# Survey quadcopter camera drone

**Who needs it and why**
- Land surveyors and mapping firms photograph fields, quarries and building sites. They want few landings, sharp pictures and kit that one person can carry.

**Flight**
- Payload: 0.55 kg, a mirrorless camera with its mount
- Hover: 35 minutes on one battery, on 650 W or less, at 22.2 V nominal to suit existing chargers
- Take-off mass: 6.0 kg
- Thrust: 37 N from each rotor, at no more than 2,500 rpm

**Camera**
- 112 x 67 x 56 mm over the lens; 1/4-20 tripod socket; micro USB and micro HDMI in its left side
- View from straight down to the horizon ahead, held level while the craft banks up to 30 degrees
- At least 50 mm of ground clearance when parked with the camera looking down

**Size and handling**
- Up to 2.0 m across the turning propellers and 500 mm high
- Comes apart by hand for an estate car; no packed piece longer than 900 mm
- A rotor must not fit at a corner where it would turn the wrong way
- Battery changed without tools

**Duty and environment**
- Outdoors, -10 to 40 °C, dust and light drizzle
- Hard landings: 100 N upward on each foot
- Works with the customers' ground station: 2.4 GHz video and 868 MHz command

**Volume, cost and maker**
- 200 a year
- A premium product: endurance comes before price, but tooling must pay back at this volume
- The maker is a small metal and plastics workshop that assembles by hand. It cannot cut or lay up composites, and costly moulding tools are ruled out.

## Design

## What hover and landing demand

My mass estimate closes at 6.87 kg plus 0.18 kg of leads, about 7.05 kg, so I size for that and not for 6.0 kg. Each rotor then hovers at 7.05 x 9.81 / 4 = 17.3 N. A hard landing puts 2 x 100 = 200 N into each leg.

**1. Four 28-inch propellers, 550 mm from the centre.** A 711 mm disc needs 73 W of ideal power at 17.3 N, or 292 W for four. With a cautious 0.6 for the propeller (the torque in point 3 implies 0.67), 0.8 for motor and controller, and 30 W for electronics, hover takes about 640 W.
- 22-inch propellers would need about 800 W and give 29 minutes.
- 31-inch ones, with the same gaps, need a span of 1,994 mm and a packed length of about 906 mm, which leaves no slack at the first limit and breaks the second.
- Neighbouring discs clear each other by 778 - 712 = 66 mm.

**2. Six 22 Ah cells.** They hold 22.2 x 22 = 488 Wh. Four fifths of that lasts 37 minutes at 640 W. The pack weighs about 2 kg, the largest single mass. Cutting it to reach 6.0 kg would cost the endurance, which I keep until the buyer has chosen.

**3. Direct-drive outrunners.** Gearing would allow smaller motors but adds wear and noise. At 150 rpm/V a motor gives 0.064 N m/A, so the estimated 1.3 N m at full thrust takes 20 A. Hover needs 0.61 N m of the motor's continuous 0.9 N m. Full thrust lies between that and its 1.5 N m peak, so it is for short climbs only. The controller is rated at 40 A. At 2,500 rpm the back EMF is 16.7 V, which leaves 5.5 V in hand at the nominal voltage. Two 6800 bearings carry a hardened 10 mm shaft.

## Battery above, camera below

**4. The pack slides in over the frame.** Under the frame, its 49 mm would push the camera down and leave 15 mm of ground clearance. The legs would have to stand 35 mm taller. On top, it runs on two nylon guides, and a sprung latch drops 5.5 mm into it. The user lifts the latch 7 mm and pulls at scoops in the pack's flanks. The craft's plug floats 1 mm each way, so it finds every pack.

**5. Two 1.5 mm aluminium plates, 28 mm apart.** Carbon would be lighter, but this shop cannot cut it. The plates enclose the arm sockets, distribution board, speed controllers and radios. The controllers lie on the lower plate, which cools them.

## Arms that pull out but do not rattle

**6. Plug-in arms, not hinges.** Full thrust puts 37 x 394 mm = 14.6 N m into the arm's root. A hinge would carry this on a short pin and flex the leads at every fold. Here the tube slides 56 mm into a turned socket and connects itself there. A hand nut draws a ring into a cone of 30° half-angle, which takes up the play. The clocking pin sits above on anticlockwise arms and below on clockwise ones, so the wrong hand cannot go in upright. A propeller unscrewed from its motor could still change hands, and a mark would not stop that. So clockwise propellers, caps and bells have their four screws on a 22 mm circle, and anticlockwise ones on 20 mm. The shaft centres the propeller, so every hole of a wrong one misses its thread by 1 mm, where a screw has only 0.2 mm of play. The price is two more kinds of part.

**7. Tube 22 x 18 mm, sized by stiffness.** Thrust stresses it to only 25 MPa. With 0.45 kg at its end it rings at 44 Hz on a rigid root, and at an estimated 37 Hz on the real one. Hover is 28 Hz. A 1 mm wall has 57% of the stiffness and drops to 33 Hz even on a rigid root, too near hover.

**8. The motor stands on four rubber grommets, bolted through.** Each bolt passes a flanged sleeve that is wider than the plate's hole. Lift presses the rubber, and a torn grommet cannot release the motor.

## Legs that bend the frame

**9. Splayed carbon legs with webs above them.** The skids lie 140 mm outside the leg roots: 200 N x 140 mm = 28 N m. The lower plate alone would see 6 x 28,000 / (212 x 1.5²) = 352 MPa, above the 276 MPa yield of 6061-T6. Two milled webs over each leg tie both plates together. The leg tube carries 61 MPa in bending where it leaves its socket.

## Keeping the picture level and clear

**10. Three direct-drive axes, with roll slanted at 45°.** A level roll motor ahead of the camera would block the forward view. Slanted, it stands ahead and above. The price is more roll travel: 30° of bank needs asin(sin 30° / sin 45°) = 45°, with pan following. The range is 54°, with the stops 2° beyond. Tilt runs from 30° behind straight down to 120° forward of it, which is 30° above the horizon.

**11. Torque.** A 10 mm imbalance of 0.55 kg asks the tilt axis for 0.054 N m. Tilt is rated at 0.08 N m, roll at 0.12 and pan at 0.15, each with 0.2 N m at its peak. The camera sits off-centre to balance the tilt motor. Four rubber mounts and a wire tether hold the whole unit.

## Leads and aerials

**12.** Phase leads run inside the arms and rise to the motors through the tips. The leads for roll, tilt and camera pass a slip ring and hollow shafts. Four 2.4 GHz aerials hang on booms, 55 mm clear of the metal plates. A rod at the rear and a whip under one arm serve 868 MHz. The satellite receiver sits high, under a plastic canopy.

## Making 200 a year

- **Plates, deck, brackets:** laser-cut 6061, anodised. The camera cradle is 5052, because it is folded.
- **Sockets, nuts, motor bases, bells, posts:** turned 6061, with milling where needed. Most sections stay round, and cross holes are drilled in jigs.
- **Clamps, links, webs:** milled 6061, with flat profiles of constant thickness.
- **Nose, guides, battery case, tail, arm tips, tees:** nylon powder printing. It allows hooks and hollow corners without tools.
- **Canopy:** vacuum-formed ASA, with draft. Hatch and walls are laser-cut ASA.
- **Feet:** pressed EPDM in a simple two-part mould.
- **Motor shafts:** 420 stainless steel, turned, hardened and ground.
- **Distribution and lamp boards:** FR4, to our own layout.
- **Bought:** carbon tubes cut and drilled by their supplier, balanced propellers, motor kits, bearings, cells, electronics, plugs and fasteners.

## Assembly and service

1. Fit sockets, booms, leg roots, controllers, radios and board to the lower plate; stand the walls in their slots.
2. Hang the gimbal and mate every board plug while the roof is off.
3. Close with the top plate and hatch; add nose, guides and deck.
4. Fit the camera, then the legs.
5. Build each arm complete with its motor, whose bell must match the arm's direction, push it in and tighten its nut.
6. Run each motor bare from a bench supply: a bell with the 22 mm circle must turn clockwise, one with 20 mm anticlockwise. Then fit canopy and propellers, and the battery last.

In service, arms and pack come off by hand. Four thumb screws free the canopy, and six screws the hatch under the pack. A motor that has been off its arm is run bare again before its propeller goes on.

## Check against the brief

- Payload 0.55 kg: met; it is in the mass and torque figures.
- 35 minutes and 650 W: to be tested; estimated at 37 minutes and 640 W.
- 22.2 V: met, six cells of 3.7 V.
- 6.0 kg: **missed**, about 7.05 kg. Only a pack of less than half the weight would reach it, so I ask the buyer: 7.05 kg, or a much shorter flight?
- 37 N at 2,500 rpm: to be tested.
- Camera size, thread and plugs: met; the cradle is drawn round the 112 x 67 x 56 mm body with a 1/4-20 screw, and 14 mm is free beside its ports for plugs 7 mm deep.
- Sharp pictures: to be tested in flight.
- Straight down to horizon, 30° of bank: travel met; a clear view is **missed** at the horizon. Looking level, the front propellers' tips pass 18° above and 28° beside the picture's middle, within a wide lens's view. The roll motor may enter too when the camera looks well above the craft's own level, as in fast forward flight. A lens that sees less than 18° upward would clear the tips in a level hover, though not in every bank, and cover less ground per pass; its length must still be checked against the roll link, and its weight against the tilt motor. Does the buyer want it, or accept the tips?
- Ground clearance: met, 64 mm under the sensor tab against 50 mm.
- 2.0 m span: met, 1,812 mm. 500 mm height: met, about 440 mm.
- Packed length: met, 815 mm of the 900 mm allowed, for an arm with its propeller and plug pins.
- Wrong-way rotor: met by the pins for whole arms and by the two screw circles for a propeller unscrewed from its motor, but **missed** for a motor unscrewed from its arm. It could still change hands, and only the bare run shows it, so every joint from motor base to tube must be made to fit one hand only. Tool-free battery: met, by the hand-lifted latch.
- 100 N on each foot: to be tested; the leg bracket carries an estimated 180 MPa, and the leg's nylon brace thins to about 2 mm at its ring, where its stress must first be worked out or the brace thickened.
- Weather: to be tested. Enamelled wire and bearing shields are the motors' only protection. At -10 °C the cells give less, which the 37 minutes leave out: that loss must be worked in, or the pack warmed before take-off. At 40 °C the heat of motors and controllers is not shown either.
- Ground station: both bands are fitted; range and the link with the customers' own sets to be tested.
- Cost: not costed, nor is the payback of the canopy and foot moulds; both sums are due before tools are ordered.

One more trade-off: the rotors pass the arm's 37 Hz at 2,220 rpm, and a shaking arm can break in flight. So the flight controller, not the pilot, must hold steady climbs to 1,900 rpm and go faster only in short bursts; this limit isn't in the model yet. At that speed each rotor lifts 37 x (1,900 / 2,500)² = 21.4 N. This still covers level flight in a 30° bank, which takes 17.3 / cos 30° = 20.0 N, but climbing gets slower. The arm shakes hard just under 2,220 rpm too, so a vibration test must confirm the limit or lower it, and show that the bursts do no harm. Otherwise tube and root must be stiffened until the arm rings clear above 2,500 rpm, which is 42 Hz.

Open points, none of them solved in the model that follows:
- Arm resonance: the vibration test holds up release, as does a stiffer arm if it fails.
- Motors that can change hands: so does their new fit.
- Weight and horizon view: the buyer's answers hold it up too.

design.py (build123d, millimetres) builds the pieces and their assembly, and ends with product, the parts list, where each made piece names the folder of its shop programs. Its other words: bodies: what moves as one, the first standing still; joins: how the copies of a body hold; joints: a tree, each at 0 in the pose drawn; after: joints that move first; holds_by: the pair that keeps a setting, or hand, or load; stops: copies that meet at the end of a range; springs: their two ends; cables: drawn only; order: each copy with the way it comes from, and how far; show: about six seconds of the product at work; comes_out: pulls right out; yearly: how many are made in a year; spec: the ratings, loads, sizes and flows of such a product; drives: what moves each axis; tools: tool points with their payload; balances: it walks, flies, swims or balances. Part 1 of 4:

FILE: design.py
"""Survey quadcopter: four direct-drive rotors on detachable arms, a slide-in battery and a three-axis camera gimbal."""
import math

from build123d import *


UP = (Align.CENTER, Align.CENTER, Align.MIN)
DOWN = (Align.CENTER, Align.CENTER, Align.MAX)
BOTH = (1, -1)
M3_CLEAR, M25_CLEAR, ST_CLEAR, ST_PILOT, ST_D = 3.4, 2.9, 3.2, 2.3, 2.9  # ST: 2.9 tapping screw
PITCH = {2: 0.4, 2.5: 0.45, 3: 0.5}
GLUE, SEAT_GRIP = 0.04, 0.01  # play in a bonded seat, interference in a bearing's seat


def corners(x, y):
    return [(x, y), (-x, y), (-x, -y), (x, -y)]


def polar(r, angle):
    return r * math.cos(math.radians(angle)), r * math.sin(math.radians(angle))


def bearing_seats(bearing, seats, land):
    """A bore from the lower bearing's seat to the upper one's mouth; both outer rings stand on the land between them."""
    r, low, high, top = (bearing[1] - SEAT_GRIP) / 2, seats[0] + bearing[2], seats[1], seats[1] + bearing[2]
    return [(r, low), (land / 2, low), (land / 2, high), (r, high), (r, top - 0.3), (r + 0.3, top)]


# Frame: two octagonal plates with the arm sockets between them
ARM_Z = 283
ARM_ANGLES = (-45, -135, 135, 45)  # front right, rear right, rear left, front left
MOTOR_R = 550
PLATE, SHEET, THICK_SHEET = 1.5, 2, 4
FRAME_GAP, FRAME_HALF, FRAME_FLAT = 28, 106, 82
FLOOR_Z = ARM_Z - FRAME_GAP / 2
BELLY_Z = FLOOR_Z - PLATE
ROOF_Z = ARM_Z + FRAME_GAP / 2
BACK_Z = ROOF_Z + PLATE
WALL_AT, WALL_LENGTH, WALL_TABS, WALL_TAB = 102.5, 152, 35, 12
STATUS_AT, STATUS_SIZE = (59, -5), (22, 8)  # across and above the arm axis
ROD_AT = (-58, -7)
BUTTON_X, BUTTON_D = -44, 12  # arming button on the left wall
CLINCH_HOLE, GROMMET_HOLE = 4.2, 16  # a harness goes through with its plug, and a split grommet shuts the hole round it
RISER_Y = 74  # leads rise here from the frame to the deck
GIMBAL_LEAD_AT, ROD_LEAD_AT = (34, -76), (-34, -76)
DRAIN_AT, DRAIN_D = (46, 58), 3
HATCH_SIZE, HATCH_THICK, HATCH_RIB, HATCH_END, HATCH_SCREW_Y = (202, 109), 1, 57, 97, 45
EDGE_BREAK = 0.3  # on both faces of the top plate

# Arm root. An arm with its motor first bends at about 37 Hz, three tenths above the rotors' 28 Hz in hover
TUBE_D, ARM_WALL, TUBE_WALL, TUBE_FROM, TUBE_TO = 22, 2, 1, 100, 574
SOCKET_BORE, SOCKET_D, SOCKET_WIDE, SOCKET_LENGTH = 22.1, 44, 36, 56
SOCKET_COLLARS, SOCKET_WAIST = (7, 24, 31), 25
SOCKET_HOLES, SOCKET_HOLE_X = (3.5, 27.5), 14.2
ARM_THREAD, ARM_PITCH, THREAD_FROM, RELIEF_D = 28, 1.5, 43, 25.6  # M28 x 1.5
PIN_D, PIN_SEAT, PIN_HOLE, NOTCH_DEEP = 3, 2.98, 3.1, 8  # a pin in a notch clocks the arm: above on anticlockwise arms, below on clockwise ones
NUT_D, NUT_LENGTH, NUT_FROM, NUT_LIP, NUT_THREAD, NUT_BAND = 35, 25, 145, 5, 13, 6
FLUTES, FLUTE_R, FLUTE_DEEP, NUT_RELIEF, NUT_BORE = 10, 4, 1, 28.6, 22.2
RING_D, RING_LENGTH, RING_PIN = 25.5, 9, 4.5
CONE, CONE_MOUTH, CONE_TIP = 30, 25.1, 22.9  # the nut draws the ring's cone into the socket's mouth, which takes up all play
CORD, NUT_GROOVE_D, NUT_GROOVE = 1.5, 24.4, (22, 24)  # an O-ring, squeezed by a fifth, keeps the nut from shaking loose
ARM_PLUG_FLANGE, ARM_PLUG_DEEP, OUTLET_FLANGE, OUTLET_DEEP, OUTLET_SCREW = (21.6, 1.5), 12, 4, 12, 14.5  # the arm plugs itself in as it goes home
JACK_R, JACK_D, JACK_HOLE, JACK_COLLAR, CLIP_R = 350, 6.35, 6.4, (24.7, 16), 405  # SMA, 1/4-36 UNS

# Motor mount
CLAMP_X, CLAMP_THICK, CLAMP_WIDE, CLAMP_SCREW, CLAMP_GAP = 6.5, 6, 39, 15.5, 0.8
SADDLE_TOP, CAP_EAR, CAP_R, MOTOR_PLATE = 14, 7, 13.5, 3
DAMPER_AT, DAMPER_D, DAMPER_HIGH = 19, 11, 14
DAMPER_NECK, DAMPER_UNDER, DAMPER_SQUEEZE = 7, 3, 0.4  # bolted through on a sleeve: lift presses the rubber under the plate, and the sleeve's flange cannot pass the hole
SLEEVE_D, SLEEVE_BORE, SLEEVE_FLANGE = 5, 3.2, 1
SLEEVE_LENGTH = SLEEVE_FLANGE + DAMPER_UNDER + MOTOR_PLATE + DAMPER_HIGH
MOTOR_Z = SADDLE_TOP + MOTOR_PLATE + DAMPER_HIGH
MOUNT_PIN_R, MOUNT_PIN = MOTOR_R + CLAMP_X, 8  # one pin clocks the outer saddle and the tip on the tube
TIP_OUT, TIP_TOP, TIP_SPIGOT = 20, 28, 22
LAMP_AT, LAMP_DIP = (15, -2.5), 30
LENS_SIZE, LAMP_BOARD, LAMP_BOARD_THICK, LAMP_DEEP = (15, 17), (12, 15), 1, 5
LENS_SCREW, LENS_SCREW_D, LENS_NOTCH = 8.5, 2.2, 3.2  # below the lens's middle; its head laps over the lower edge

# Lift motor, from the underside of its base
MOTOR_D, BASE_D, BASE_RIM, BASE_BOSS_D, BASE_BOSS = 84, 82, 1.2, 61, 4
VENT_D, VENT_R, BASE_POCKET = 11, 33, (12, 18.5, 1.5)  # the pocket: inner and outer radius, floor
BAY_R, BAY_WIDE, BAY_HALF = 27, 10, 22  # bays between the four lugs of the base: middle radius, width, half angle
STATOR_BORE, STATOR_D, STATOR_Z, STATOR_HIGH, SLOTS, POLES, AIR_GAP = 40, 76.6, 7, 8, 24, 28, 0.4
YOKE_BORE, YOKE_FROM, YOKE_TO = 81.2, 2.2, 20.2
BEARING_6800 = (10, 19, 5, 12.9)  # bore, outside, width, inner ring
BEARING_Z = (2, 11.5)
BEARING_TOP = BEARING_Z[1] + BEARING_6800[2]
BELL_Z, BELL_TOP, HUB_D, HUB_TOP = 19.2, 21.2, 30, 26
BELL_WINDOWS, BELL_WINDOW_D, BELL_WINDOW_R = 8, 18, 28
BELL_POCKET, YOKE_GRIP = (6.3, 39.1), 0.08  # the magnet ring is pressed on the bell's skirt, and stays tight from -20 to 80 deg C
PILOT_D, SHAFT_PILOT, PILOT_HIGH, SHAFT_BORE, SHAFT_END = 12, 11.96, 4, 6.5, -1
SHIM = 0.5
CLIP_10, CLIP_8 = (9.6, 1, 3.3, 1.8), (7.6, 0.8, 3.2, 1.5)  # DIN 471: groove, thickness, lug, back

# Propeller, 28 x 9.2 inch: 17 N at 1700 rpm in hover, 37 N for 1.3 N m at 2500
PROP_HUB_D, PROP_HUB, PROP_CAP = 34, 4.2, 2.5
PROP_ANGLES = (74, 46, 65, 49)
PROP_HANDS = (1, -1, 1, -1)  # 1: anticlockwise from above
PROP_CIRCLES = {1: 20, -1: 22}  # each hand has its own screw circle, so that a wrong propeller finds no thread
BLADE_EDGE = 0.8
BLADE = [  # radius, leading edge, trailing edge, blade angle, thickness, rise, camber
    (10, 12, -12, 0, 3.7, -1, 0), (20, 12, -12, 0, 3.8, -1, 0), (32, 12, -12, 3, 4.1, -0.8, 0), (46, 12, -14, 10, 4.2, 0, 0.3), (60, 15, -25, 17, 4.1, 1, 0.8),
    (78, 19, -38, 20, 3.7, 2, 1.4), (105, 22, -43, 19, 3.4, 3, 1.7), (145, 24, -42, 15, 3, 4, 1.8), (195, 23, -37, 11, 2.6, 5, 1.6), (245, 20, -30, 9, 2.2, 6, 1.3),
    (290, 15, -23, 7.5, 1.9, 7, 1), (325, 9, -17, 6.5, 1.6, 8, 0.7), (346, 2, -13, 6, 1.3, 8.5, 0.4), (356, -4, -10, 6, 1.2, 8.7, 0.1)]

# Landing gear
LEG_Y, LEG_SPLAY = 85, 29
LEG_Z = BELLY_Z - THICK_SHEET
LEG_POSTS, LEG_POST_X = (63, 96), 18
WEB_THICK, WEB_POST, WEB_WAIST, WEB_FILLET, WEB_THREAD = 6, 7, 10, 5.5, 8  # two webs over each leg tie the plates together, which share its moment
WEB_Y, WEB_SPAN = sum(LEG_POSTS) / 2, LEG_POSTS[1] - LEG_POSTS[0]
LEG_SOCKET_D, LEG_SOCKET_LENGTH, LEG_SEAT, LEG_BOLT = 25, 80, 17, 74
LEG_SCREWS = [(x, y) for x in (6, -6) for y in (-2, 8)]
BRACE_Y, BRACE_SIZE, BRACE_RING, BRACE_GRIP = 126, (12, 10), 11, 30
SKID_D, SKID_LENGTH, FOOT_D, FOOT_LENGTH, FOOT_DEEP = 14, 384, 22, 27, 22
LEG_LENGTH = (LEG_Z - FOOT_D / 2) / math.cos(math.radians(LEG_SPLAY))
TEE_HIGH, TEE_SEAT, TEE_LENGTH = 36, 10, 64

# Antenna booms
BOOM_X, BOOM_Z, BOOM_D, BOOM_LENGTH = 62, 241, 8, 208
HANGER_Y, HANGER_WIDE, HANGER_SCREWS, HANGER_SPIGOT, COAX_WAY = 92, 10, (9, 18), 5.4, 3.4
FERRULE_D, FERRULE_LENGTH = 12, 11
TEE_ANTENNA_Y, TEE_ANTENNA_BAR, TEE_ANTENNA_DIP = 165, 60, 13

# Battery: six pouch cells in a case that slides in from the rear
PACK_REAR, PACK_WIDE, PACK_Z, PACK_HIGH, PACK_WALL = -97, 136, 304, 49, 1.2
PACK_LENGTH = FRAME_HALF - PACK_REAR
PACK_TOP, PACK_RIM = PACK_Z + PACK_HIGH, PACK_HIGH - PACK_WALL
PACK_BEVELS = (12, 4), (5, 2.5)  # length and height of the lead-ins above and below its nose
CELL_SIZE, CELL_FROM = (170, 128, 6.75), 13
CELL_PAD, LID_RIB, LID_PAD = (12, 110, 8), 2, 7  # the stack can swell by a tenth before it meets the lid's ribs
PACK_SCREWS = [(x, side * y) for x, y in ((6, 48), (PACK_LENGTH - 6, 60)) for side in BOTH]
SCOOP_FROM, SCOOP_DEEP, SCOOP_HIGH = 3, 8, 30  # fingers hook into a scoop in each flank to pull the pack
PLUG_SIZE, PLUG_Z, PLUG_PINS = (22, 11), 321, 5.5  # XT90, pins 11 apart
PLUG_FLANGE, PLUG_EARS, SOCKET_SUNK = (50, 13, 3), 19, 2.5
PLUG_PAD, PLUG_BOSS, PLUG_FLOAT, PLUG_END_PLAY, PLUG_LEAD_IN = 6, 6, 1, 0.3, 1.2  # the craft's plug floats on two bosses, so that every pack finds it
GUIDE_LENGTH, GUIDE_RAMP, GUIDE_Y, GUIDE_POST_X, GUIDE_POST, GUIDE_SCREW_Y, GUIDE_SEAT = 208, 12, (55, 75), 42, 32, 60.5, 3
SIDE_PLAY, HOOK_PLAY = 0.4, 0.8
LATCH_X, LATCH_SIZE, LATCH_BITE, LATCH_HIGH, LATCH_LIFT, LATCH_KNOB_Z = -93.1, (9, 14), 5.5, 44, 7, 372
LATCH_Z = PACK_TOP - LATCH_BITE
LATCH_WEDGE, LATCH_PLAY = 10, 1  # its tip enters the notch 2 mm before the pack is home, and its face is too steep to be pushed out
SPRING_D, SPRING_WIRE, SPRING_FITTED, SPRING_FREE, SPRING_Z = 5, 0.5, 22, 28, 380

# Deck with the avionics
DECK_Z = 358
DECK_TOP = DECK_Z + PLATE
DECK_SCREW_Y = 71.5
CONTROLLER_X, CONTROLLER_SIZE, CONTROLLER_PORT, FOAM = 20, (56, 40, 15), 10, 3
RECEIVER_X, RECEIVER_POSTS, RECEIVER_POST = -42, 15, 25
TAIL_FEET = (-90, 19)  # close beside the latch, whose pull they take

# Canopy, nose and tail
HOOD = [  # arches from tail to nose: x and z of the foot, lean forward, half width, height
    (-130, 350, 0, 77, 76), (-70, 338, 0, 80, 96), (-10, 324, 0, 83, 116), (40, 310, 5, 85, 128),
    (68, 303, 22, 85, 124), (82, 299, 48, 84, 105), (87, 294, 76, 83, 75), (88, 287, 98, 84, 73)]
HOOD_FULL, HOOD_DRAFT = 3.6, 0.07
RIM_Z, RIM_SLOPE, CANOPY_REAR, CANOPY_WALL = 346, 15, -101, 1
CANOPY_PLACE = Location((0, 0, RIM_Z), (0, RIM_SLOPE, 0))
CANOPY_FRONT_SEAT, CANOPY_REAR_SEAT = (108, 68, 384, 77, 21), (-64, 24, 433, 162, 76)  # x, y, z, heading, rise
BOW_AT, INSERT_D = (106, 59), 4
CANOPY_SLOTS = [((72, 398), (94, 393)), ((97, 382), (91, 372))]  # ends of the side vents: x, z
CANOPY_SLOT = 4
TAIL_X, TAIL_Z = -100, 354
NOSE_LENGTH, NOSE_HALF, NOSE_SCREW = 40, 79, (99.5, 55)
NOSE_TOP, NOSE_WEB_Y = 317, 28
CANOPY_CHIN = Pos(0, 0, NOSE_TOP + 1)  # ahead of the frame the rim runs level

# Electronics on the floor of the frame
BOARD_SIZE, BOARD_THICK, BOARD_HOLES, BOARD_POST = (80, 104), 1.6, (22, 43), 12  # the board's power plugs come and go above the speed controllers and the radio
BOARD_Z = BELLY_Z + BOARD_POST
ESC_AT, ESC_SIZE = (72, 34), (42, 24, 10)
POWER_PLUG_Y, SIGNAL_AT, LAMP_PLUG_AT, LINK_PLUG_AT, PANEL_PLUG_AT = 31, (15, 34), (15, 26.5), (33, 17.5), (5, 34)  # sockets on the distribution board
GIMBAL_PLUG_X, GIMBAL_PEG = 32.8, 4.7  # Micro-Fit socket, and its peg's hole from the board's edge
RADIO_X, RADIO_SIZE = 80, (36, 36, 7)

# Gimbal
HANG_AT, HANG_POST, GIMBAL_DAMPERS = (30, 54), 25, (40, 60)
UPPER_Z = BELLY_Z - HANG_POST - SHEET
PAN_Z = UPPER_Z - DAMPER_HIGH - SHEET
CAMERA_AT, TILT_X, GIMBAL_Z, CRADLE_Y = -13, -17, 112, 53
ROLL_SLANT, ROLL_REACH = 45, 85  # the roll motor stands ahead of the camera and above it, out of the lens's way
JOINT_D, JOINT_HIGH, JOINT_FLANGE, JOINT_RECESS, JOINT_HUB = 38, 24, 6, (22, 4), 19
JOINT_STATOR_D, JOINT_STATOR_Z, JOINT_STATOR_HIGH, JOINT_YOKE_BORE, JOINT_YOKE_TO, JOINT_DISC_Z = 31.4, 8.5, 8, 35.6, 21, 19
BEARING_688 = (8, 16, 5, 10.6)
JOINT_BEARING_Z = (5.5, 12.5)
JOINT_BEARING_TOP = JOINT_BEARING_Z[1] + BEARING_688[2]
JOINT_BORE, JOINT_PILOT, JOINT_END, JOINT_LEAD, JOINT_LEAD_D = 5, 2, 0.5, 14, 3
JOINT_FIXING, JOINT_OUTPUT = (14, 7), (6, 6)
LINER_LENGTH, LINER_FLANGE = 19, 2  # the liner's flange lines the rest of the cradle's hole
TILT_Y = CRADLE_Y + JOINT_HIGH
LINK_WIDE, LINK_THICK, LINK_HEEL, LINK_BEND, CRADLE_THICK = 20, 8, 11, 4.5, 4
LINK_WAYS, LINK_TAILS = (24.5, 35), (25, 19)  # pan link, roll link: from the next motor's axis to the leads' hole, and to the link's end
LINK_WAY_D, LINK_LEADS = 7, (0, JOINT_LEAD - 2.5)  # bushed holes; two more lie behind each motor, at its shaft and its terminals
STOP_D, STOP_LENGTH, STOP_THREAD = 8, 27, 10
ROLL_RANGE, TILT_RANGE, OVERRUN = (-54, 54), (-30, 120), 2  # tilt turns the lens from straight down toward the nose; the stops lie just past each end
STOP_R = (LINK_WIDE + STOP_D) / 2 / math.cos(math.radians(ROLL_RANGE[1] + OVERRUN))  # the roll post meets the pan link's flanks
CAMERA_X, CAMERA_Y, CAMERA_Z, GRIP_Z, LENS_D, LENS_Z = 33.5, (-77, 35), (-14, 24), -27, 58, -32
TRIPOD_Z, TRIPOD_D = 6, 6.35  # ISO 1222, 1/4-20 UNC
CAMERA_PINS, CAMERA_PIN = (-58, 14), 8  # the camera's back lies against two pins, which keep it square
PORT_X, PORT_Z, PORT_SIZE, PORT_PLUG = 18, (-1, 11), (7, 2.4, 4.5), (16, 10, 7)  # micro USB and micro HDMI in the camera's left side, clear of the cradle
BOX_X, BOX_SIZE, BOX_SCREWS, INTERFACE_X = 66, (44, 56, 16), (8, 23), 71
SENSOR_AT, SENSOR_SIZE, SENSOR_TAB = (-11, -37), (18, 18, 8), 22  # from the tilt axis, on a tab that hangs from the cradle's flange
SLIP_RING_SCREW = 10

# Sections of the turned pieces as (radius, height), each side from the lower end to the upper
SOCKET_OUT = [(SOCKET_D / 2 - 0.5, 0), (SOCKET_D / 2, 0.5), (SOCKET_D / 2, SOCKET_COLLARS[0]), (SOCKET_WAIST / 2, SOCKET_COLLARS[0]), (SOCKET_WAIST / 2, SOCKET_COLLARS[1]),
              (SOCKET_D / 2, SOCKET_COLLARS[1]), (SOCKET_D / 2, SOCKET_COLLARS[2]), (RELIEF_D / 2, SOCKET_COLLARS[2]), (RELIEF_D / 2, THREAD_FROM),
              (ARM_THREAD / 2, THREAD_FROM), (ARM_THREAD / 2, SOCKET_LENGTH - 1), (ARM_THREAD / 2 - 1, SOCKET_LENGTH)]
CONE_BORE_Z, CONE_TIP_Z, CONE_RIM_Z = [(d - CONE_MOUTH) / 2 / math.tan(math.radians(CONE)) for d in (SOCKET_BORE, CONE_TIP, RING_D)]  # from the socket's mouth
SOCKET_IN = [(SOCKET_BORE / 2, 0), (SOCKET_BORE / 2, SOCKET_LENGTH + CONE_BORE_Z), (CONE_MOUTH / 2, SOCKET_LENGTH)]
NUT_OUT = [(NUT_D / 2 - 0.5, 0), (NUT_D / 2, 0.5), (NUT_D / 2, NUT_LENGTH - 1.5), (NUT_D / 2 - 1.5, NUT_LENGTH)]
NUT_IN = [(ARM_THREAD / 2 + 0.5, 0), (ARM_THREAD / 2, 0.5), (ARM_THREAD / 2, NUT_THREAD), (NUT_RELIEF / 2, NUT_THREAD),
          (NUT_RELIEF / 2, NUT_LENGTH - NUT_LIP), (NUT_BORE / 2, NUT_LENGTH - NUT_LIP), (NUT_BORE / 2, NUT_GROOVE[0]), (NUT_GROOVE_D / 2, NUT_GROOVE[0]),
          (NUT_GROOVE_D / 2, NUT_GROOVE[1]), (NUT_BORE / 2, NUT_GROOVE[1]), (NUT_BORE / 2, NUT_LENGTH)]
RING_OUT = [(CONE_TIP / 2, CONE_TIP_Z), (RING_D / 2, CONE_RIM_Z), (RING_D / 2, RING_LENGTH - 0.3), (RING_D / 2 - 0.3, RING_LENGTH)]
RING_IN = [(SOCKET_BORE / 2, CONE_TIP_Z), (SOCKET_BORE / 2, RING_LENGTH - 0.4), (SOCKET_BORE / 2 + 0.4, RING_LENGTH)]
SLEEVE_OUT = [(DAMPER_D / 2, 0), (DAMPER_D / 2, SLEEVE_FLANGE), (SLEEVE_D / 2, SLEEVE_FLANGE), (SLEEVE_D / 2, SLEEVE_LENGTH - 0.3), (SLEEVE_D / 2 - 0.3, SLEEVE_LENGTH)]
SLEEVE_IN = [(SLEEVE_BORE / 2, 0), (SLEEVE_BORE / 2, SLEEVE_LENGTH)]
BASE_OUT = [(BASE_D / 2, 0), (BASE_D / 2, BASE_RIM), (BASE_BOSS_D / 2, BASE_RIM), (BASE_BOSS_D / 2, BASE_BOSS), (STATOR_BORE / 2 + 1.5, BASE_BOSS),
            (STATOR_BORE / 2 + 1.5, STATOR_Z), ((STATOR_BORE - GLUE) / 2, STATOR_Z), ((STATOR_BORE - GLUE) / 2, STATOR_Z + 4.5), (STATOR_BORE / 2 - 0.5, STATOR_Z + 5),
            (BASE_POCKET[0], STATOR_Z + 5), (BASE_POCKET[0], BEARING_TOP)]
BASE_SEAT, JOINT_SEAT = BEARING_6800[1] - SEAT_GRIP, BEARING_688[1] - SEAT_GRIP
BASE_IN = [(BASE_SEAT / 2 + 0.4, 0), (BASE_SEAT / 2, 0.4), *bearing_seats(BEARING_6800, BEARING_Z, 16.4)]
BELL_OUT = [(YOKE_BORE / 2 - 0.3, BEARING_TOP), ((YOKE_BORE + YOKE_GRIP) / 2, BEARING_TOP + 0.4), ((YOKE_BORE + YOKE_GRIP) / 2, YOKE_TO), (MOTOR_D / 2, YOKE_TO),
            (MOTOR_D / 2, BELL_TOP - 0.5), (MOTOR_D / 2 - 0.5, BELL_TOP), (HUB_D / 2 + 2, BELL_TOP), (HUB_D / 2, BELL_TOP + 2), (HUB_D / 2, HUB_TOP)]
BELL_BORE = BEARING_6800[0] - 0.03  # pressed on the shaft
BELL_IN = [(BELL_BORE / 2, BEARING_TOP), (BELL_BORE / 2, HUB_TOP - 0.4), (BELL_BORE / 2 + 0.4, HUB_TOP)]
GROOVE_TOP, JOINT_GROOVE_TOP = BEARING_Z[0] - SHIM, JOINT_BEARING_Z[0] - SHIM
SHAFT_OUT = [(4.6, SHAFT_END), (5, SHAFT_END + 0.4), (5, GROOVE_TOP - 1.1), (CLIP_10[0] / 2, GROOVE_TOP - 1.1), (CLIP_10[0] / 2, GROOVE_TOP), (5, GROOVE_TOP), (5, HUB_TOP),
             (SHAFT_PILOT / 2, HUB_TOP), (SHAFT_PILOT / 2, HUB_TOP + PILOT_HIGH - 0.5), (PILOT_D / 2 - 0.5, HUB_TOP + PILOT_HIGH)]
SHAFT_IN = [(SHAFT_BORE / 2, SHAFT_END), (SHAFT_BORE / 2, HUB_TOP + PILOT_HIGH)]
PROP_CAP_OUT = [(HUB_D / 2, 0), (HUB_D / 2, PROP_CAP - 1), (HUB_D / 2 - 1, PROP_CAP)]
PROP_CAP_IN = [(3, 0), (3, PROP_CAP)]
LEG_SOCKET_OUT = [(LEG_SOCKET_D / 2 - 0.5, -LEG_SOCKET_LENGTH), (LEG_SOCKET_D / 2, 0.5 - LEG_SOCKET_LENGTH), (LEG_SOCKET_D / 2, 8)]
LEG_SOCKET_IN = [(SOCKET_BORE / 2 + 0.5, -LEG_SOCKET_LENGTH), (SOCKET_BORE / 2, 0.5 - LEG_SOCKET_LENGTH), (SOCKET_BORE / 2, -LEG_SEAT), (0, -LEG_SEAT), (0, 8)]
FERRULE_OUT = [(FERRULE_D / 2, 0), (FERRULE_D / 2, FERRULE_LENGTH - 2), (FERRULE_D / 2 - 2, FERRULE_LENGTH)]
FERRULE_IN = [(BOOM_D / 2 + 0.05, 0), (BOOM_D / 2 + 0.05, 6), (3, 6), (3, FERRULE_LENGTH)]
JOINT_BASE_OUT = [(JOINT_D / 2 - 0.4, 0), (JOINT_D / 2, 0.4), (JOINT_D / 2, JOINT_FLANGE), (JOINT_HUB / 2 + 1, JOINT_FLANGE), (JOINT_HUB / 2 + 1, JOINT_STATOR_Z),
                  ((JOINT_HUB - GLUE) / 2, JOINT_STATOR_Z), ((JOINT_HUB - GLUE) / 2, JOINT_BEARING_TOP - 0.4), (JOINT_HUB / 2 - 0.4, JOINT_BEARING_TOP)]
JOINT_BASE_IN = [(JOINT_RECESS[0] / 2, 0), (JOINT_RECESS[0] / 2, JOINT_RECESS[1]), (JOINT_SEAT / 2 + 0.4, JOINT_RECESS[1]), (JOINT_SEAT / 2, JOINT_RECESS[1] + 0.4),
                 *bearing_seats(BEARING_688, JOINT_BEARING_Z, 14)]
JOINT_ROTOR_OUT = [(3.7, JOINT_END), (4, JOINT_END + 0.3), (4, JOINT_GROOVE_TOP - 0.9), (CLIP_8[0] / 2, JOINT_GROOVE_TOP - 0.9), (CLIP_8[0] / 2, JOINT_GROOVE_TOP), (4, JOINT_GROOVE_TOP),
                   (4, JOINT_BEARING_TOP), (5.2, JOINT_BEARING_TOP), (5.2, JOINT_DISC_Z), (JOINT_YOKE_BORE / 2 - 0.4, JOINT_DISC_Z), ((JOINT_YOKE_BORE - GLUE) / 2, JOINT_DISC_Z + 0.4),
                   ((JOINT_YOKE_BORE - GLUE) / 2, JOINT_YOKE_TO), (JOINT_D / 2, JOINT_YOKE_TO), (JOINT_D / 2, JOINT_HIGH - 1), (JOINT_D / 2 - 1, JOINT_HIGH),
                   (3.95, JOINT_HIGH), (3.95, JOINT_HIGH + JOINT_PILOT - 0.4), (3.55, JOINT_HIGH + JOINT_PILOT)]
JOINT_ROTOR_IN = [(JOINT_BORE / 2, JOINT_END), (JOINT_BORE / 2, JOINT_HIGH + JOINT_PILOT)]
STOP_OUT = [(STOP_D / 2 - 0.2, 0), (STOP_D / 2, 0.2), (STOP_D / 2, STOP_LENGTH - 0.4), (STOP_D / 2 - 0.4, STOP_LENGTH)]


def half_section(outside, inside):
    with BuildSketch(Plane.XZ) as section:
        Polygon(*outside, *inside[::-1], align=None)
    return section.sketch


def blind(d, depth):
    Cylinder(d / 2, depth, align=DOWN, mode=Mode.SUBTRACT)


def tapped(d, depth):
    blind(d, depth)
    blind(d - PITCH[d], depth + 3 * PITCH[d])


def holes(places, d):
    with Locations(*places):
        Circle(d / 2, mode=Mode.SUBTRACT)


def window(places, wide, high, radius):
    with Locations(*places):
        RectangleRounded(wide, high, radius, mode=Mode.SUBTRACT)


def block(x, y, z, mode=Mode.ADD):
    """A box between the limits x, y and z."""
    with Locations(tuple(sum(span) / 2 for span in (x, y, z))):
        Box(*(abs(span[1] - span[0]) for span in (x, y, z)), mode=mode)


def tube(d, wall, length):
    with BuildPart() as cut:
        with BuildSketch():
            Circle(d / 2)
            Circle(d / 2 - wall, mode=Mode.SUBTRACT)
        extrude(amount=length)
    return cut.part


# ---------------------------------------------------------------- frame

SOCKET_SCREWS = [tuple((Rot(0, 0, a) * Pos(TUBE_FROM + z, side * SOCKET_HOLE_X)).position)[:2] for a in ARM_ANGLES for z in SOCKET_HOLES for side in BOTH]
LEG_POST_PLACES = [p for y in LEG_POSTS for p in corners(LEG_POST_X, y)]
NOSE_SCREWS = [(NOSE_SCREW[0], side * NOSE_SCREW[1]) for side in BOTH]
HANGER_SCREW_PLACES = [p for x in HANGER_SCREWS for p in corners(BOOM_X - x, HANGER_Y)]
HATCH_SCREWS = corners(HATCH_RIB, HATCH_SCREW_Y) + [(side * HATCH_END, 0) for side in BOTH]


def frame_plate():
    """What both plates share: outline, screw holes and the slots for the walls' tabs."""
    with BuildSketch() as plate:
        Rectangle(2 * FRAME_HALF, 2 * FRAME_HALF)
        chamfer(plate.vertices(), FRAME_HALF - FRAME_FLAT)
        fillet(plate.vertices(), 4)
        holes(SOCKET_SCREWS + LEG_POST_PLACES + NOSE_SCREWS, M3_CLEAR)
        window(corners(WALL_TABS, WALL_AT), WALL_TAB + 0.8, SHEET + 0.25, 0.3)
        window([(-WALL_AT, side * WALL_TABS) for side in BOTH], SHEET + 0.25, WALL_TAB + 0.8, 0.3)
    return plate.sketch


def make_bottom_plate():
    with BuildPart() as plate:
        with BuildSketch():
            add(frame_plate())
            holes(HANGER_SCREW_PLACES + corners(*HANG_AT), M3_CLEAR)
            holes(corners(BOOM_X, HANGER_Y), HANGER_SPIGOT + 0.6)
            holes(corners(*BOARD_HOLES), CLINCH_HOLE)
            holes([GIMBAL_LEAD_AT, ROD_LEAD_AT], GROMMET_HOLE)
            window([(0, side * (LEG_Y + 3)) for side in BOTH], 21, 19, 3)  # for the heads of the leg socket's screws
            holes(corners(*DRAIN_AT), DRAIN_D)
        extrude(amount=PLATE)
    return plate.part


def top_plate_outline():
    with BuildSketch() as flat:
        add(frame_plate())
        holes(corners(GUIDE_POST_X, GUIDE_SCREW_Y) + HATCH_SCREWS, CLINCH_HOLE)
        holes([(0, side * RISER_Y) for side in BOTH], GROMMET_HOLE)
        window([(0, 0)], 2 * HATCH_RIB - 10, HATCH_SIZE[1] - 8, 8)
        window([(side * (HATCH_RIB + HATCH_END) / 2, 0) for side in BOTH], HATCH_END - HATCH_RIB - 10, HATCH_SIZE[1] - 12, 8)
    return flat.sketch


def open_rims(face):
    """The top plate's edges that a hand or a lead can meet: its three windows, then its outline."""
    return [*face.inner_wires().sort_by(SortBy.LENGTH)[-3:], face.outer_wire()]


def make_top_plate():
    with BuildPart() as plate:
        extrude(top_plate_outline(), PLATE)
        chamfer([edge for face in plate.faces().filter_by(Plane.XY) for rim in open_rims(face) for edge in rim.edges()], EDGE_BREAK)
    return plate.part


def make_hatch():
    """Shuts the electronics' bay under the battery."""
    with BuildPart() as hatch:
        with BuildSketch() as flat:
            Rectangle(*HATCH_SIZE)
            chamfer(flat.vertices(), 9)
            holes(HATCH_SCREWS, M3_CLEAR)
        extrude(amount=HATCH_THICK)
    return hatch.part


def wall():
    with BuildSketch() as flat:
        Rectangle(WALL_LENGTH, FRAME_GAP - 0.2)
        with Locations(*[(side * WALL_TABS, 0) for side in BOTH]):
            Rectangle(WALL_TAB, FRAME_GAP + 2 * PLATE - 0.4)
    return flat.sketch


def make_right_wall():
    with BuildPart() as sheet:
        extrude(wall(), SHEET)
    return sheet.part


def make_left_wall():
    with BuildPart() as sheet:
        with BuildSketch():
            add(wall())
            holes([(BUTTON_X, 0)], BUTTON_D + 0.2)
        extrude(amount=SHEET)
    return sheet.part


def make_rear_wall():
    with BuildPart() as sheet:
        with BuildSketch():
            add(wall())
            window([STATUS_AT], STATUS_SIZE[0] + 0.4, STATUS_SIZE[1] + 0.4, 1.2)
            holes([ROD_AT], M3_CLEAR)
        extrude(amount=SHEET)
    return sheet.part


def make_power_board():
    with BuildPart() as board:
        with BuildSketch():
            RectangleRounded(*BOARD_SIZE, 3)
            holes(corners(*BOARD_HOLES), 3.2)
            holes([(GIMBAL_PLUG_X, GIMBAL_PEG - BOARD_SIZE[1] / 2)], 3)
        extrude(amount=BOARD_THICK)
    return board.part


def make_nose():
    """A tub ahead of the plates; its bulkhead stops the battery and carries the plug."""
    high, plug_z, wall = NOSE_TOP - BELLY_Z, PLUG_Z - BELLY_Z, 1.6
    web = (NOSE_LENGTH - 1) * math.sqrt(1 - (NOSE_WEB_Y / (NOSE_HALF - 1)) ** 2)
    with BuildPart() as nose:
        with BuildSketch():
            Ellipse(NOSE_LENGTH, NOSE_HALF)
        extrude(amount=high)
        chamfer(nose.edges().sort_by(Axis.Z)[0], 1.5)
        with BuildSketch(Plane.XY.offset(wall)):
            Ellipse(NOSE_LENGTH - wall, NOSE_HALF - wall)
        extrude(amount=high, mode=Mode.SUBTRACT)
        split(bisect_by=Plane.YZ)
        block((0, 2.5), (1.2 - NOSE_HALF, NOSE_HALF - 1.2), (1, high))
        for side in BOTH:  # webs take the plug's push to floor and bow
            with BuildSketch(Plane.XZ.offset(side * NOSE_WEB_Y)):
                Polygon((1, 1), (web - 2, 1), (web, 3), (web, high - 1), (PLUG_PAD, plug_z + 5), (1, plug_z + 5), align=None)
                Polygon((9, 9), (web - 7, 9), (9, high - 12), align=None, mode=Mode.SUBTRACT)
            extrude(amount=0.8, both=True)
        with BuildSketch(Plane.YZ):
            Polygon((-40, high - 1), (40, high - 1), (NOSE_WEB_Y + 1, plug_z + 10), (-NOSE_WEB_Y - 1, plug_z + 10), align=None)
        extrude(amount=2.5)
        with BuildSketch(Plane.YZ):
            with Locations((0, plug_z)):
                RectangleRounded(2 * NOSE_WEB_Y, PLUG_SIZE[1] + 6, 2)
        extrude(amount=PLUG_PAD)
        with BuildSketch(Plane.YZ):
            with Locations((0, plug_z)):
                RectangleRounded(*[size + 2 * PLUG_FLOAT for size in PLUG_SIZE], 1)
            with Locations((0, PLATE + FRAME_GAP / 2)):
                RectangleRounded(84, FRAME_GAP - 6, 5)
        extrude(amount=9, mode=Mode.SUBTRACT)
        boss = PLUG_PAD + PLUG_FLANGE[2] + PLUG_END_PLAY
        with Locations(*[Location((boss, side * PLUG_EARS, plug_z), (0, 90, 0)) for side in BOTH]):
            Cylinder(PLUG_BOSS / 2, boss - 1, align=DOWN)
            blind(ST_PILOT, boss)
        for x, y in NOSE_SCREWS:
            block((x - FRAME_HALF - 5, 1), (y - 5, y + 5), (PLATE, PLATE + FRAME_GAP))
            for z, flip in ((PLATE, 180), (PLATE + FRAME_GAP, 0)):
                with Locations(Location((x - FRAME_HALF, y, z), (flip, 0, 0))):
                    blind(ST_PILOT, 10)
    return nose.part


# ---------------------------------------------------------------- arms

def make_arm_socket():
    with BuildPart() as socket:
        revolve(half_section(SOCKET_OUT, SOCKET_IN), Axis.Z)
        for side in BOTH:
            block((-25, 25), (side * FRAME_GAP / 2, side * 25), (0, SOCKET_COLLARS[2]), Mode.SUBTRACT)
            block((side * SOCKET_WIDE / 2, side * 25), (-25, 25), (0, SOCKET_COLLARS[2]), Mode.SUBTRACT)
            with Locations(*[Location((x * SOCKET_HOLE_X, side * FRAME_GAP / 2, z), (-90 * side, 0, 0)) for x in BOTH for z in SOCKET_HOLES]):
                tapped(3, 8)
        with Locations(Location((0, FRAME_GAP / 2, SOCKET_HOLES[0]), (-90, 0, 0))):
            blind(PIN_SEAT, 6)
        with Locations(*[(side * OUTLET_SCREW, 0, SOCKET_COLLARS[0]) for side in BOTH]):
            blind(2.5, SOCKET_COLLARS[0])
    return socket.part


def make_arm_nut():
    with BuildPart() as nut:
        revolve(half_section(NUT_OUT, NUT_IN), Axis.Z)
        with BuildSketch(Plane.XY.offset(NUT_BAND)):
            with PolarLocations(NUT_D / 2 + FLUTE_R - FLUTE_DEEP, FLUTES):
                Circle(FLUTE_R)
        extrude(amount=NUT_LENGTH, mode=Mode.SUBTRACT)
    return nut.part


def make_arm_ring():
    with BuildPart() as ring:
        revolve(half_section(RING_OUT, RING_IN), Axis.Z)
        with Locations(Location((RING_D / 2, 0, RING_PIN), (0, 90, 0))):
            blind(PIN_SEAT, 4)
    return ring.part


def rear_arm_tube():
    """The holes along y go through both walls, so that the tube serves either way up."""
    with BuildPart() as arm:
        add(tube(TUBE_D, ARM_WALL, TUBE_TO - TUBE_FROM))
        with BuildSketch(Plane.XZ):
            SlotOverall(2 * NOTCH_DEEP, PIN_HOLE, rotation=90)
        extrude(amount=-TUBE_D, mode=Mode.SUBTRACT)
        with Locations(Location((TUBE_D / 2, 0, SOCKET_LENGTH + RING_PIN), (0, 90, 0))):
            blind(PIN_HOLE, 4)
        with Locations(Location((0, -TUBE_D / 2, MOUNT_PIN_R - TUBE_FROM), (90, 0, 0))):
            blind(PIN_HOLE, TUBE_D)
    return arm.part


def front_arm_tube():
    with BuildPart() as arm:
        add(rear_arm_tube())
        with Locations(Location((0, -TUBE_D / 2, JACK_R - TUBE_FROM), (90, 0, 0))):
            blind(JACK_HOLE, TUBE_D)
    return arm.part


def make_jack_collar():
    """A band round the arm at the antenna jack; it shuts the tube's upper hole."""
    d, long = JACK_COLLAR
    with BuildPart() as collar:
        Cylinder(d / 2, long)
        chamfer(collar.edges().filter_by(GeomType.CIRCLE), 0.4)
        Cylinder(TUBE_D / 2 + 0.15, long, mode=Mode.SUBTRACT)
        with Locations(Location((0, -d / 2, 0), (90, 0, 0))):
            blind(10, d / 2)
    return collar.part


def make_antenna_clip():
    """Holds the whip along the arm for transport."""
    with BuildPart() as clip:
        with BuildSketch():
            Circle(TUBE_D / 2 + 2)
            with Locations((-TUBE_D / 2 - 4.5, -3)):
                Circle(4.8)
                Circle(3, mode=Mode.SUBTRACT)
                Rectangle(5, 6, align=(Align.CENTER, Align.MAX), mode=Mode.SUBTRACT)
            Circle(TUBE_D / 2 + 0.15, mode=Mode.SUBTRACT)
        extrude(amount=11, both=True)
    return clip.part


def make_motor_saddle():
    with BuildPart() as saddle:
        with BuildSketch() as side:
            with Locations((0, CLAMP_GAP / 2)):
                Rectangle(CLAMP_WIDE, SADDLE_TOP - CLAMP_GAP / 2, align=(Align.CENTER, Align.MIN))
            fillet(side.vertices(), 1)
            Circle(TUBE_D / 2, mode=Mode.SUBTRACT)
        extrude(amount=CLAMP_THICK / 2, both=True)
        with Locations(*[Location((side * CLAMP_SCREW, SADDLE_TOP, 0), (-90, 0, 0)) for side in BOTH]):
            blind(3, SADDLE_TOP)
        with Locations(Location((0, SADDLE_TOP, 0), (-90, 0, 0))):
            blind(PIN_HOLE, SADDLE_TOP)
    return saddle.part


def make_motor_cap():
    with BuildPart() as cap:
        with BuildSketch() as side:
            RectangleRounded(CLAMP_WIDE, 2 * CAP_EAR, 1)
            Circle(CAP_R)
            fillet([v for v in side.vertices() if abs(v.X) < CAP_R - 1], 2.1)
            Circle(TUBE_D / 2, mode=Mode.SUBTRACT)
            with Locations((0, -CLAMP_GAP / 2)):
                Rectangle(2 * CLAMP_WIDE, CLAMP_WIDE, align=(Align.CENTER, Align.MIN), mode=Mode.SUBTRACT)
        extrude(amount=CLAMP_THICK / 2, both=True)
        with Locations(*[Location((side * CLAMP_SCREW, 0, 0), (-90, 0, 0)) for side in BOTH]):
            blind(M3_CLEAR, CAP_R)
    return cap.part


def motor_plate_outline():
    with BuildSketch() as flat:
        RectangleRounded(2 * DAMPER_AT + DAMPER_D + 1, 2 * DAMPER_AT + DAMPER_D + 1, (DAMPER_D + 1) / 2)
        with Locations((DAMPER_AT + 6, 0), (-DAMPER_AT - 6, 0)):
            RectangleRounded(30, 27, 8, mode=Mode.SUBTRACT)
        with Locations((0, DAMPER_AT + 8), (0, -DAMPER_AT - 8)):
            RectangleRounded(27, 14, 6, mode=Mode.SUBTRACT)
        SlotOverall(20, 10, rotation=90, mode=Mode.SUBTRACT)
    return flat.sketch


def make_motor_plate():
    with BuildPart() as plate:
        with BuildSketch():
            add(motor_plate_outline())
            holes(corners(CLAMP_X, CLAMP_SCREW), M3_CLEAR)
            holes(corners(DAMPER_AT, DAMPER_AT), DAMPER_NECK)
        extrude(amount=MOTOR_PLATE)
    return plate.part


def make_damper_sleeve():
    with BuildPart() as sleeve:
        revolve(half_section(SLEEVE_OUT, SLEEVE_IN), Axis.Z)
    return sleeve.part


LAMP_PLACE = Location((LAMP_AT[0], 0, LAMP_AT[1]), (0, 90 + LAMP_DIP, 0))


def make_arm_tip():
    """Shuts the tube, leads the phase wires up to the motor and holds the navigation lamp."""
    half = TUBE_D / 2
    with BuildPart() as tip:
        with BuildSketch(Plane.YZ):
            with Locations((0, -half)):
                Rectangle(TUBE_D, TIP_TOP + half, align=(Align.CENTER, Align.MIN))
        extrude(amount=TIP_OUT)
        fillet(tip.edges().filter_by(Axis.X).group_by(Axis.Z)[0], 3)
        split(bisect_by=Plane(LAMP_PLACE), keep=Keep.BOTTOM)
        with Locations(LAMP_PLACE * Pos(LENS_SCREW, 0)):
            Cylinder(LENS_SCREW_D + 0.3, 6, align=DOWN)
        with BuildSketch(Plane.YZ):
            Circle(half - ARM_WALL - 0.15)
        extrude(amount=-TIP_SPIGOT)
        chamfer(tip.edges().sort_by(Axis.X)[0], 0.6)
        with BuildSketch(Plane.YZ.offset(6)):
            Circle(7.5)
        extrude(amount=-TIP_SPIGOT - 6, mode=Mode.SUBTRACT)
        block((2, 14), (-7.8, 7.8), (1, TIP_TOP), Mode.SUBTRACT)
        with Locations((MOUNT_PIN_R - TUBE_TO, 0, half)):
            blind(PIN_D + 0.3, half)
        with Locations((3, 0, 0)):
            blind(2.5, TUBE_D)  # lets rain out
        with Locations(LAMP_PLACE):
            for (high, wide), play, deep in ((LENS_SIZE, 0.3, SHEET), (LAMP_BOARD, 0.4, LAMP_DEEP), (LAMP_BOARD, -2.4, 10)):
                Box(high + play, wide + play, deep, align=DOWN, mode=Mode.SUBTRACT)
            with Locations((LENS_SCREW, 0)):
                blind(LENS_SCREW_D + 0.3, SHEET)
                blind(LENS_SCREW_D - 0.5, 8)
    return tip.part


def make_lamp_lens():
    with BuildPart() as lens:
        with BuildSketch():
            RectangleRounded(*LENS_SIZE, 1)
            holes([(LENS_SCREW, 0)], LENS_NOTCH)
        extrude(amount=SHEET)
    return lens.part


def make_lamp_board():
    with BuildPart() as board:
        Box(*LAMP_BOARD, LAMP_BOARD_THICK, align=UP)
    return board.part


# ---------------------------------------------------------------- lift motor and propeller

PROP_SCREWS = {hand: [polar(d / 2, a) for a in (45, 135, 225, 315)] for hand, d in PROP_CIRCLES.items()}
VENTS = [polar(VENT_R, a) for a in (0, 90, 180, 270)]
BELL_VENTS = [polar(BELL_WINDOW_R, k * 360 / BELL_WINDOWS) for k in range(BELL_WINDOWS)]


def make_motor_base():
    with BuildPart() as base:
        revolve(half_section(BASE_OUT, BASE_IN), Axis.Z)
        with BuildSketch():
            with Locations(*VENTS):
                Circle(VENT_D / 2)
            with Locations(*corners(DAMPER_AT, DAMPER_AT)):
                Circle(1.5)
        extrude(amount=BASE_BOSS, mode=Mode.SUBTRACT)
        with BuildSketch(Plane.XY.offset(BASE_POCKET[2])):
            Circle(BASE_POCKET[1])
            Circle(BASE_POCKET[0], mode=Mode.SUBTRACT)
        extrude(amount=BEARING_TOP, mode=Mode.SUBTRACT)
        with BuildSketch(Plane.XY.offset(BASE_RIM)):
            with PolarLocations(0, len(VENTS)):
                SlotArc(Edge.make_circle(BAY_R, start_angle=-BAY_HALF, end_angle=BAY_HALF), BAY_WIDE)
        extrude(amount=BASE_BOSS - BASE_RIM, mode=Mode.SUBTRACT)
    return base.part


def motor_bell(hand):
    with BuildPart() as bell:
        revolve(half_section(BELL_OUT, BELL_IN), Axis.Z)
        with BuildSketch():
            Circle(BELL_POCKET[1])
            Circle(BELL_POCKET[0], mode=Mode.SUBTRACT)
        extrude(amount=BELL_Z, mode=Mode.SUBTRACT)
        with BuildSketch():
            with Locations(*BELL_VENTS):
                Circle(BELL_WINDOW_D / 2)
            with Locations(*PROP_SCREWS[hand]):
                Circle(1.5)
        extrude(amount=HUB_TOP, mode=Mode.SUBTRACT)
    return bell.part


def make_motor_bell_ccw():
    return motor_bell(1)


def make_motor_bell_cw():
    return motor_bell(-1)


def make_motor_shaft():
    with BuildPart() as shaft:
        revolve(half_section(SHAFT_OUT, SHAFT_IN), Axis.Z)
    return shaft.part


def chord_height(row, y):
    return PROP_HUB / 2 + row[5] + y * math.tan(math.radians(row[3]))


def blade_section(row, hand):
    """A cambered aerofoil across the blade, with narrow lands at both edges."""
    x, lead, trail, _, thick, _, camber = row
    shares = [(k / 10 + 3 * (k / 10) ** 2) / 4 for k in range(11)]
    bulge = lambda s: (thick - BLADE_EDGE) * 2.8 * (math.sqrt(s + 0.01) - 0.1) * (1 - s)
    faces = [[Vector(x, hand * y, chord_height(row, y) + 4 * camber * s * (1 - s) + land * BLADE_EDGE / 2 + share * bulge(s)) for s in shares for y in [lead + (trail - lead) * s]]
             for land, share in ((1, 0.85), (-1, -0.15))]
    back, belly = (Edge.make_spline(points, parameters=list(range(11))) for points in faces)
    return Wire([back, Edge.make_line(faces[0][-1], faces[1][-1]), belly, Edge.make_line(faces[1][0], faces[0][0])])


def propeller(hand):
    with BuildPart() as prop:
        with BuildSketch(Plane.XZ):
            Polygon((0, 0), (PROP_HUB_D / 2 - 0.1, 0), (PROP_HUB_D / 2, chord_height(BLADE[0], 0)), (PROP_HUB_D / 2 - 0.3, PROP_HUB), (0, PROP_HUB), align=None)
        revolve(axis=Axis.Z)
        with PolarLocations(0, 2):
            add(Solid.make_loft([blade_section(row, hand) for row in BLADE]))
        with BuildSketch():
            Circle(PILOT_D / 2)
            with Locations(*PROP_SCREWS[hand]):
                Circle(M3_CLEAR / 2)
        extrude(amount=PROP_HUB, mode=Mode.SUBTRACT)
    return prop.part


def propeller_cap(hand):
    with BuildPart() as cap:
        revolve(half_section(PROP_CAP_OUT, PROP_CAP_IN), Axis.Z)
        with Locations(*[(x, y, PROP_CAP) for x, y in PROP_SCREWS[hand]]):
            blind(M3_CLEAR, PROP_CAP)
    return cap.part


def make_propeller_cap_ccw():
    return propeller_cap(1)


def make_propeller_cap_cw():
    return propeller_cap(-1)


# ---------------------------------------------------------------- landing gear

LEG_BRACKET_HOLES = [(side * LEG_POST_X, y - LEG_Y) for y in LEG_POSTS for side in BOTH] + LEG_SCREWS + [(0, BRACE_Y - LEG_Y)]


def leg_bracket_outline():
    inner, outer, half = LEG_POSTS[0] - LEG_Y - 5, LEG_POSTS[1] - LEG_Y + 6, LEG_POST_X + 5
    with BuildSketch() as flat:
        Polygon((-half, inner), (half, inner), (half, outer), (7, BRACE_Y - LEG_Y + 6), (-7, BRACE_Y - LEG_Y + 6), (-half, outer), align=None)
        with Locations((0, inner)):
            Rectangle(24, 20, mode=Mode.SUBTRACT)
        fillet(flat.vertices(), 4)
        holes([(0, 28)], 8)
    return flat.sketch


def make_leg_bracket():
    with BuildPart() as bracket:
        with BuildSketch():
            add(leg_bracket_outline())
            holes(LEG_BRACKET_HOLES, M3_CLEAR)
        extrude(amount=THICK_SHEET)
    return bracket.part


WEB_SCREWS = [Location((side * WEB_SPAN / 2, end * FRAME_GAP / 2, 0), (-90 * end, 0, 0)) for side in BOTH for end in BOTH]


def make_leg_web():
    """Two tapped posts and the web between them."""
    with BuildPart() as web:
        with BuildSketch() as side:
            with GridLocations(WEB_SPAN, 0, 2, 1):
                Rectangle(WEB_POST, FRAME_GAP)
            Rectangle(WEB_SPAN, WEB_WAIST)
            fillet([v for v in side.vertices() if abs(v.Y) < FRAME_GAP / 2 - 1], WEB_FILLET)
        extrude(amount=WEB_THICK / 2, both=True)
        with Locations(*WEB_SCREWS):
            tapped(3, WEB_THREAD)
    return web.part


def cross_hole(z):
    with Locations(Location((0, 0, z), (0, 90, 0))):
        Cylinder(M3_CLEAR / 2, 2 * BRACE_GRIP, mode=Mode.SUBTRACT)


def make_leg_socket():
    seat = Plane(Rot(-LEG_SPLAY, 0, 0))
    with BuildPart() as socket:
        revolve(half_section(LEG_SOCKET_OUT, LEG_SOCKET_IN), Axis.Z)
        split(bisect_by=seat, keep=Keep.BOTTOM)
        with Locations(seat):
            with Locations(*LEG_SCREWS):
                tapped(3, 9)
        cross_hole(-LEG_BOLT)
    return socket.part

def make_leg_brace():
    """A strut from the bracket's tip down to a ring round the socket's mouth."""
    ring = Plane(Rot(LEG_SPLAY, 0, 0)).offset(-LEG_BOLT)
    with BuildPart() as brace:
        with BuildSketch():
            with Locations((0, BRACE_Y - LEG_Y)):
                RectangleRounded(*BRACE_SIZE, 3)
        extrude(amount=-LEG_BOLT)
        split(bisect_by=ring)
        with BuildSketch(ring):
            Circle(BRACE_GRIP / 2 + 0.6)
            Rectangle(BRACE_GRIP, 2 * BRACE_GRIP, mode=Mode.INTERSECT)
        extrude(amount=BRACE_RING / 2, both=True)
        with Locations(ring):
            Cylinder(LEG_SOCKET_D / 2 + 0.15, 2 * LEG_BOLT, mode=Mode.SUBTRACT)
            Cylinder(M3_CLEAR / 2, 2 * BRACE_GRIP, rotation=(0, 90, 0), mode=Mode.SUBTRACT)
        with Locations((0, BRACE_Y - LEG_Y, 0)):
            blind(ST_PILOT, 10)
    return brace.part


LEG_TUBE_LENGTH = math.floor(LEG_LENGTH - LEG_SEAT - TEE_SEAT)


def leg_tube():
    with BuildPart() as leg:
        add(tube(TUBE_D, TUBE_WALL, LEG_TUBE_LENGTH))
        cross_hole(LEG_BOLT - LEG_SEAT)
    return leg.part


def make_skid_tee():
    """Bonded to leg and skid, and blended into both."""
    half, outer = TEE_LENGTH / 2, TUBE_D / 2 + 1.6
    with BuildPart() as tee:
        for z, long, wide in ((0, half - 6, SKID_D / 2 + 1), (TEE_SEAT - 1, 17.5, outer - 0.3), (20, outer + 1, outer), (TEE_HIGH, outer - 0.2, outer - 0.3)):
            with BuildSketch(Plane.XY.offset(z)):
                Ellipse(long, wide)
        loft()
        with BuildSketch(Plane.XY):
            Polygon((-half, 0), (half, 0), (half, SKID_D / 2 + 1.1), (half - 12, SKID_D / 2 + 2), (12 - half, SKID_D / 2 + 2), (-half, SKID_D / 2 + 1.1), align=None)
        revolve(axis=Axis.X)
        Cylinder(SKID_D / 2 + 0.1, TEE_LENGTH, rotation=(0, 90, 0), mode=Mode.SUBTRACT)
        with Locations((0, 0, TEE_HIGH)):
            blind(TUBE_D + 0.2, TEE_HIGH - TEE_SEAT)
    return tee.part


def make_skid_foot():
    """A rubber cap, stretched over the skid's end."""
    with BuildPart() as foot:
        with BuildSketch(Plane.XZ) as section:
            Polygon((0, FOOT_LENGTH), (0, FOOT_DEEP), (SKID_D / 2 - 0.2, FOOT_DEEP), (SKID_D / 2 - 0.2, 1), (SKID_D / 2 + 0.4, 0), (SKID_D / 2 + 2, 0),
                    (FOOT_D / 2, 7), (FOOT_D / 2, FOOT_LENGTH), align=None)
            fillet([v for v in section.vertices() if v.X > FOOT_D / 2 - 0.1], 7)
        revolve(axis=Axis.Z)
    return foot.part


# ---------------------------------------------------------------- antenna booms

def boom_tube():
    with BuildPart() as boom:
        add(tube(BOOM_D, TUBE_WALL, BOOM_LENGTH))
        with Locations(*[Location((0, BOOM_D / 2, BOOM_LENGTH / 2 + side * HANGER_Y), (-90, 0, 0)) for side in BOTH]):
            blind(COAX_WAY, BOOM_D / 2)
    return boom.part


def make_boom_hanger():
    top, toe = BELLY_Z - BOOM_Z, -HANGER_SCREWS[1] - 4.5
    with BuildPart() as hanger:
        with BuildSketch(Plane.XZ):
            Polygon((6.5, 0), (5, top), (toe, top), (toe, top - 11), (-6, 2), (-6, 0), align=None)
            Circle(6.6)
            Circle(BOOM_D / 2 + 0.1, mode=Mode.SUBTRACT)
        extrude(amount=HANGER_WIDE / 2, both=True)
        with Locations((0, 0, top + PLATE + 0.5)):
            Cylinder(HANGER_SPIGOT / 2, PLATE + 1, align=DOWN)  # bushes the hole in the plate
            blind(COAX_WAY, top + PLATE + 0.5)
        with Locations((0, 0, top)):
            with Locations(*[(-x, 0) for x in HANGER_SCREWS]):
                blind(ST_PILOT, 9)
    return hanger.part


def make_antenna_ferrule():
    with BuildPart() as ferrule:
        revolve(half_section(FERRULE_OUT, FERRULE_IN), Axis.Z)
    return ferrule.part


# ---------------------------------------------------------------- battery, guides, latch and deck

LATCH_NOTCH = LATCH_X + LATCH_SIZE[0] / 2 + LATCH_PLAY - PACK_REAR
LATCH_TAPER = LATCH_BITE * math.tan(math.radians(LATCH_WEDGE))
TOP_BEVEL, LOW_BEVEL = [Plane((PACK_LENGTH - long, 0, z), z_dir=(high, 0, up * long)) for (long, high), z, up in zip(PACK_BEVELS, (PACK_HIGH, 0), BOTH)]


def pack_outline(inset=0):
    with BuildSketch() as plan:
        with Locations((PACK_LENGTH / 2, 0)):
            RectangleRounded(PACK_LENGTH - 2 * inset, PACK_WIDE - 2 * inset, 4 - inset)
    return plan.sketch


def under_lid():
    with BuildPart() as body:
        extrude(pack_outline(), PACK_RIM)
        split(bisect_by=TOP_BEVEL.offset(-PACK_WALL), keep=Keep.BOTTOM)
    return body.part


def latch_notch():
    floor = PACK_HIGH - LATCH_BITE
    with BuildSketch(Plane.XZ) as notch:
        Polygon((0, floor - 1), (LATCH_NOTCH - LATCH_TAPER, floor - 1), (LATCH_NOTCH - LATCH_TAPER, floor), (LATCH_NOTCH, PACK_HIGH), (0, PACK_HIGH), align=None)
    extrude(notch.sketch, LATCH_SIZE[1] / 2 + 1, both=True, mode=Mode.SUBTRACT)


def scoop(side, wall):
    """The plan of a finger scoop, or of the wall behind it."""
    flank = PACK_WIDE / 2 - wall
    points = [(SCOOP_FROM - 1.5 * wall, flank - SCOOP_DEEP), (SCOOP_FROM + 4 + wall / 2, flank - SCOOP_DEEP), (CELL_FROM - 1 + wall / 2, flank - 2.4), (CELL_FROM + 12, flank),
              (CELL_FROM + 12, flank + 0.4), (SCOOP_FROM + 1, flank + 0.4), (SCOOP_FROM - 1.5 * wall, flank - wall)]
    with BuildSketch(Plane.XY.offset((PACK_RIM - SCOOP_HIGH) / 2 - 2 - wall)) as plan:
        Polygon(*[(x, side * y) for x, y in points[::side]], align=None)
    return plan.sketch
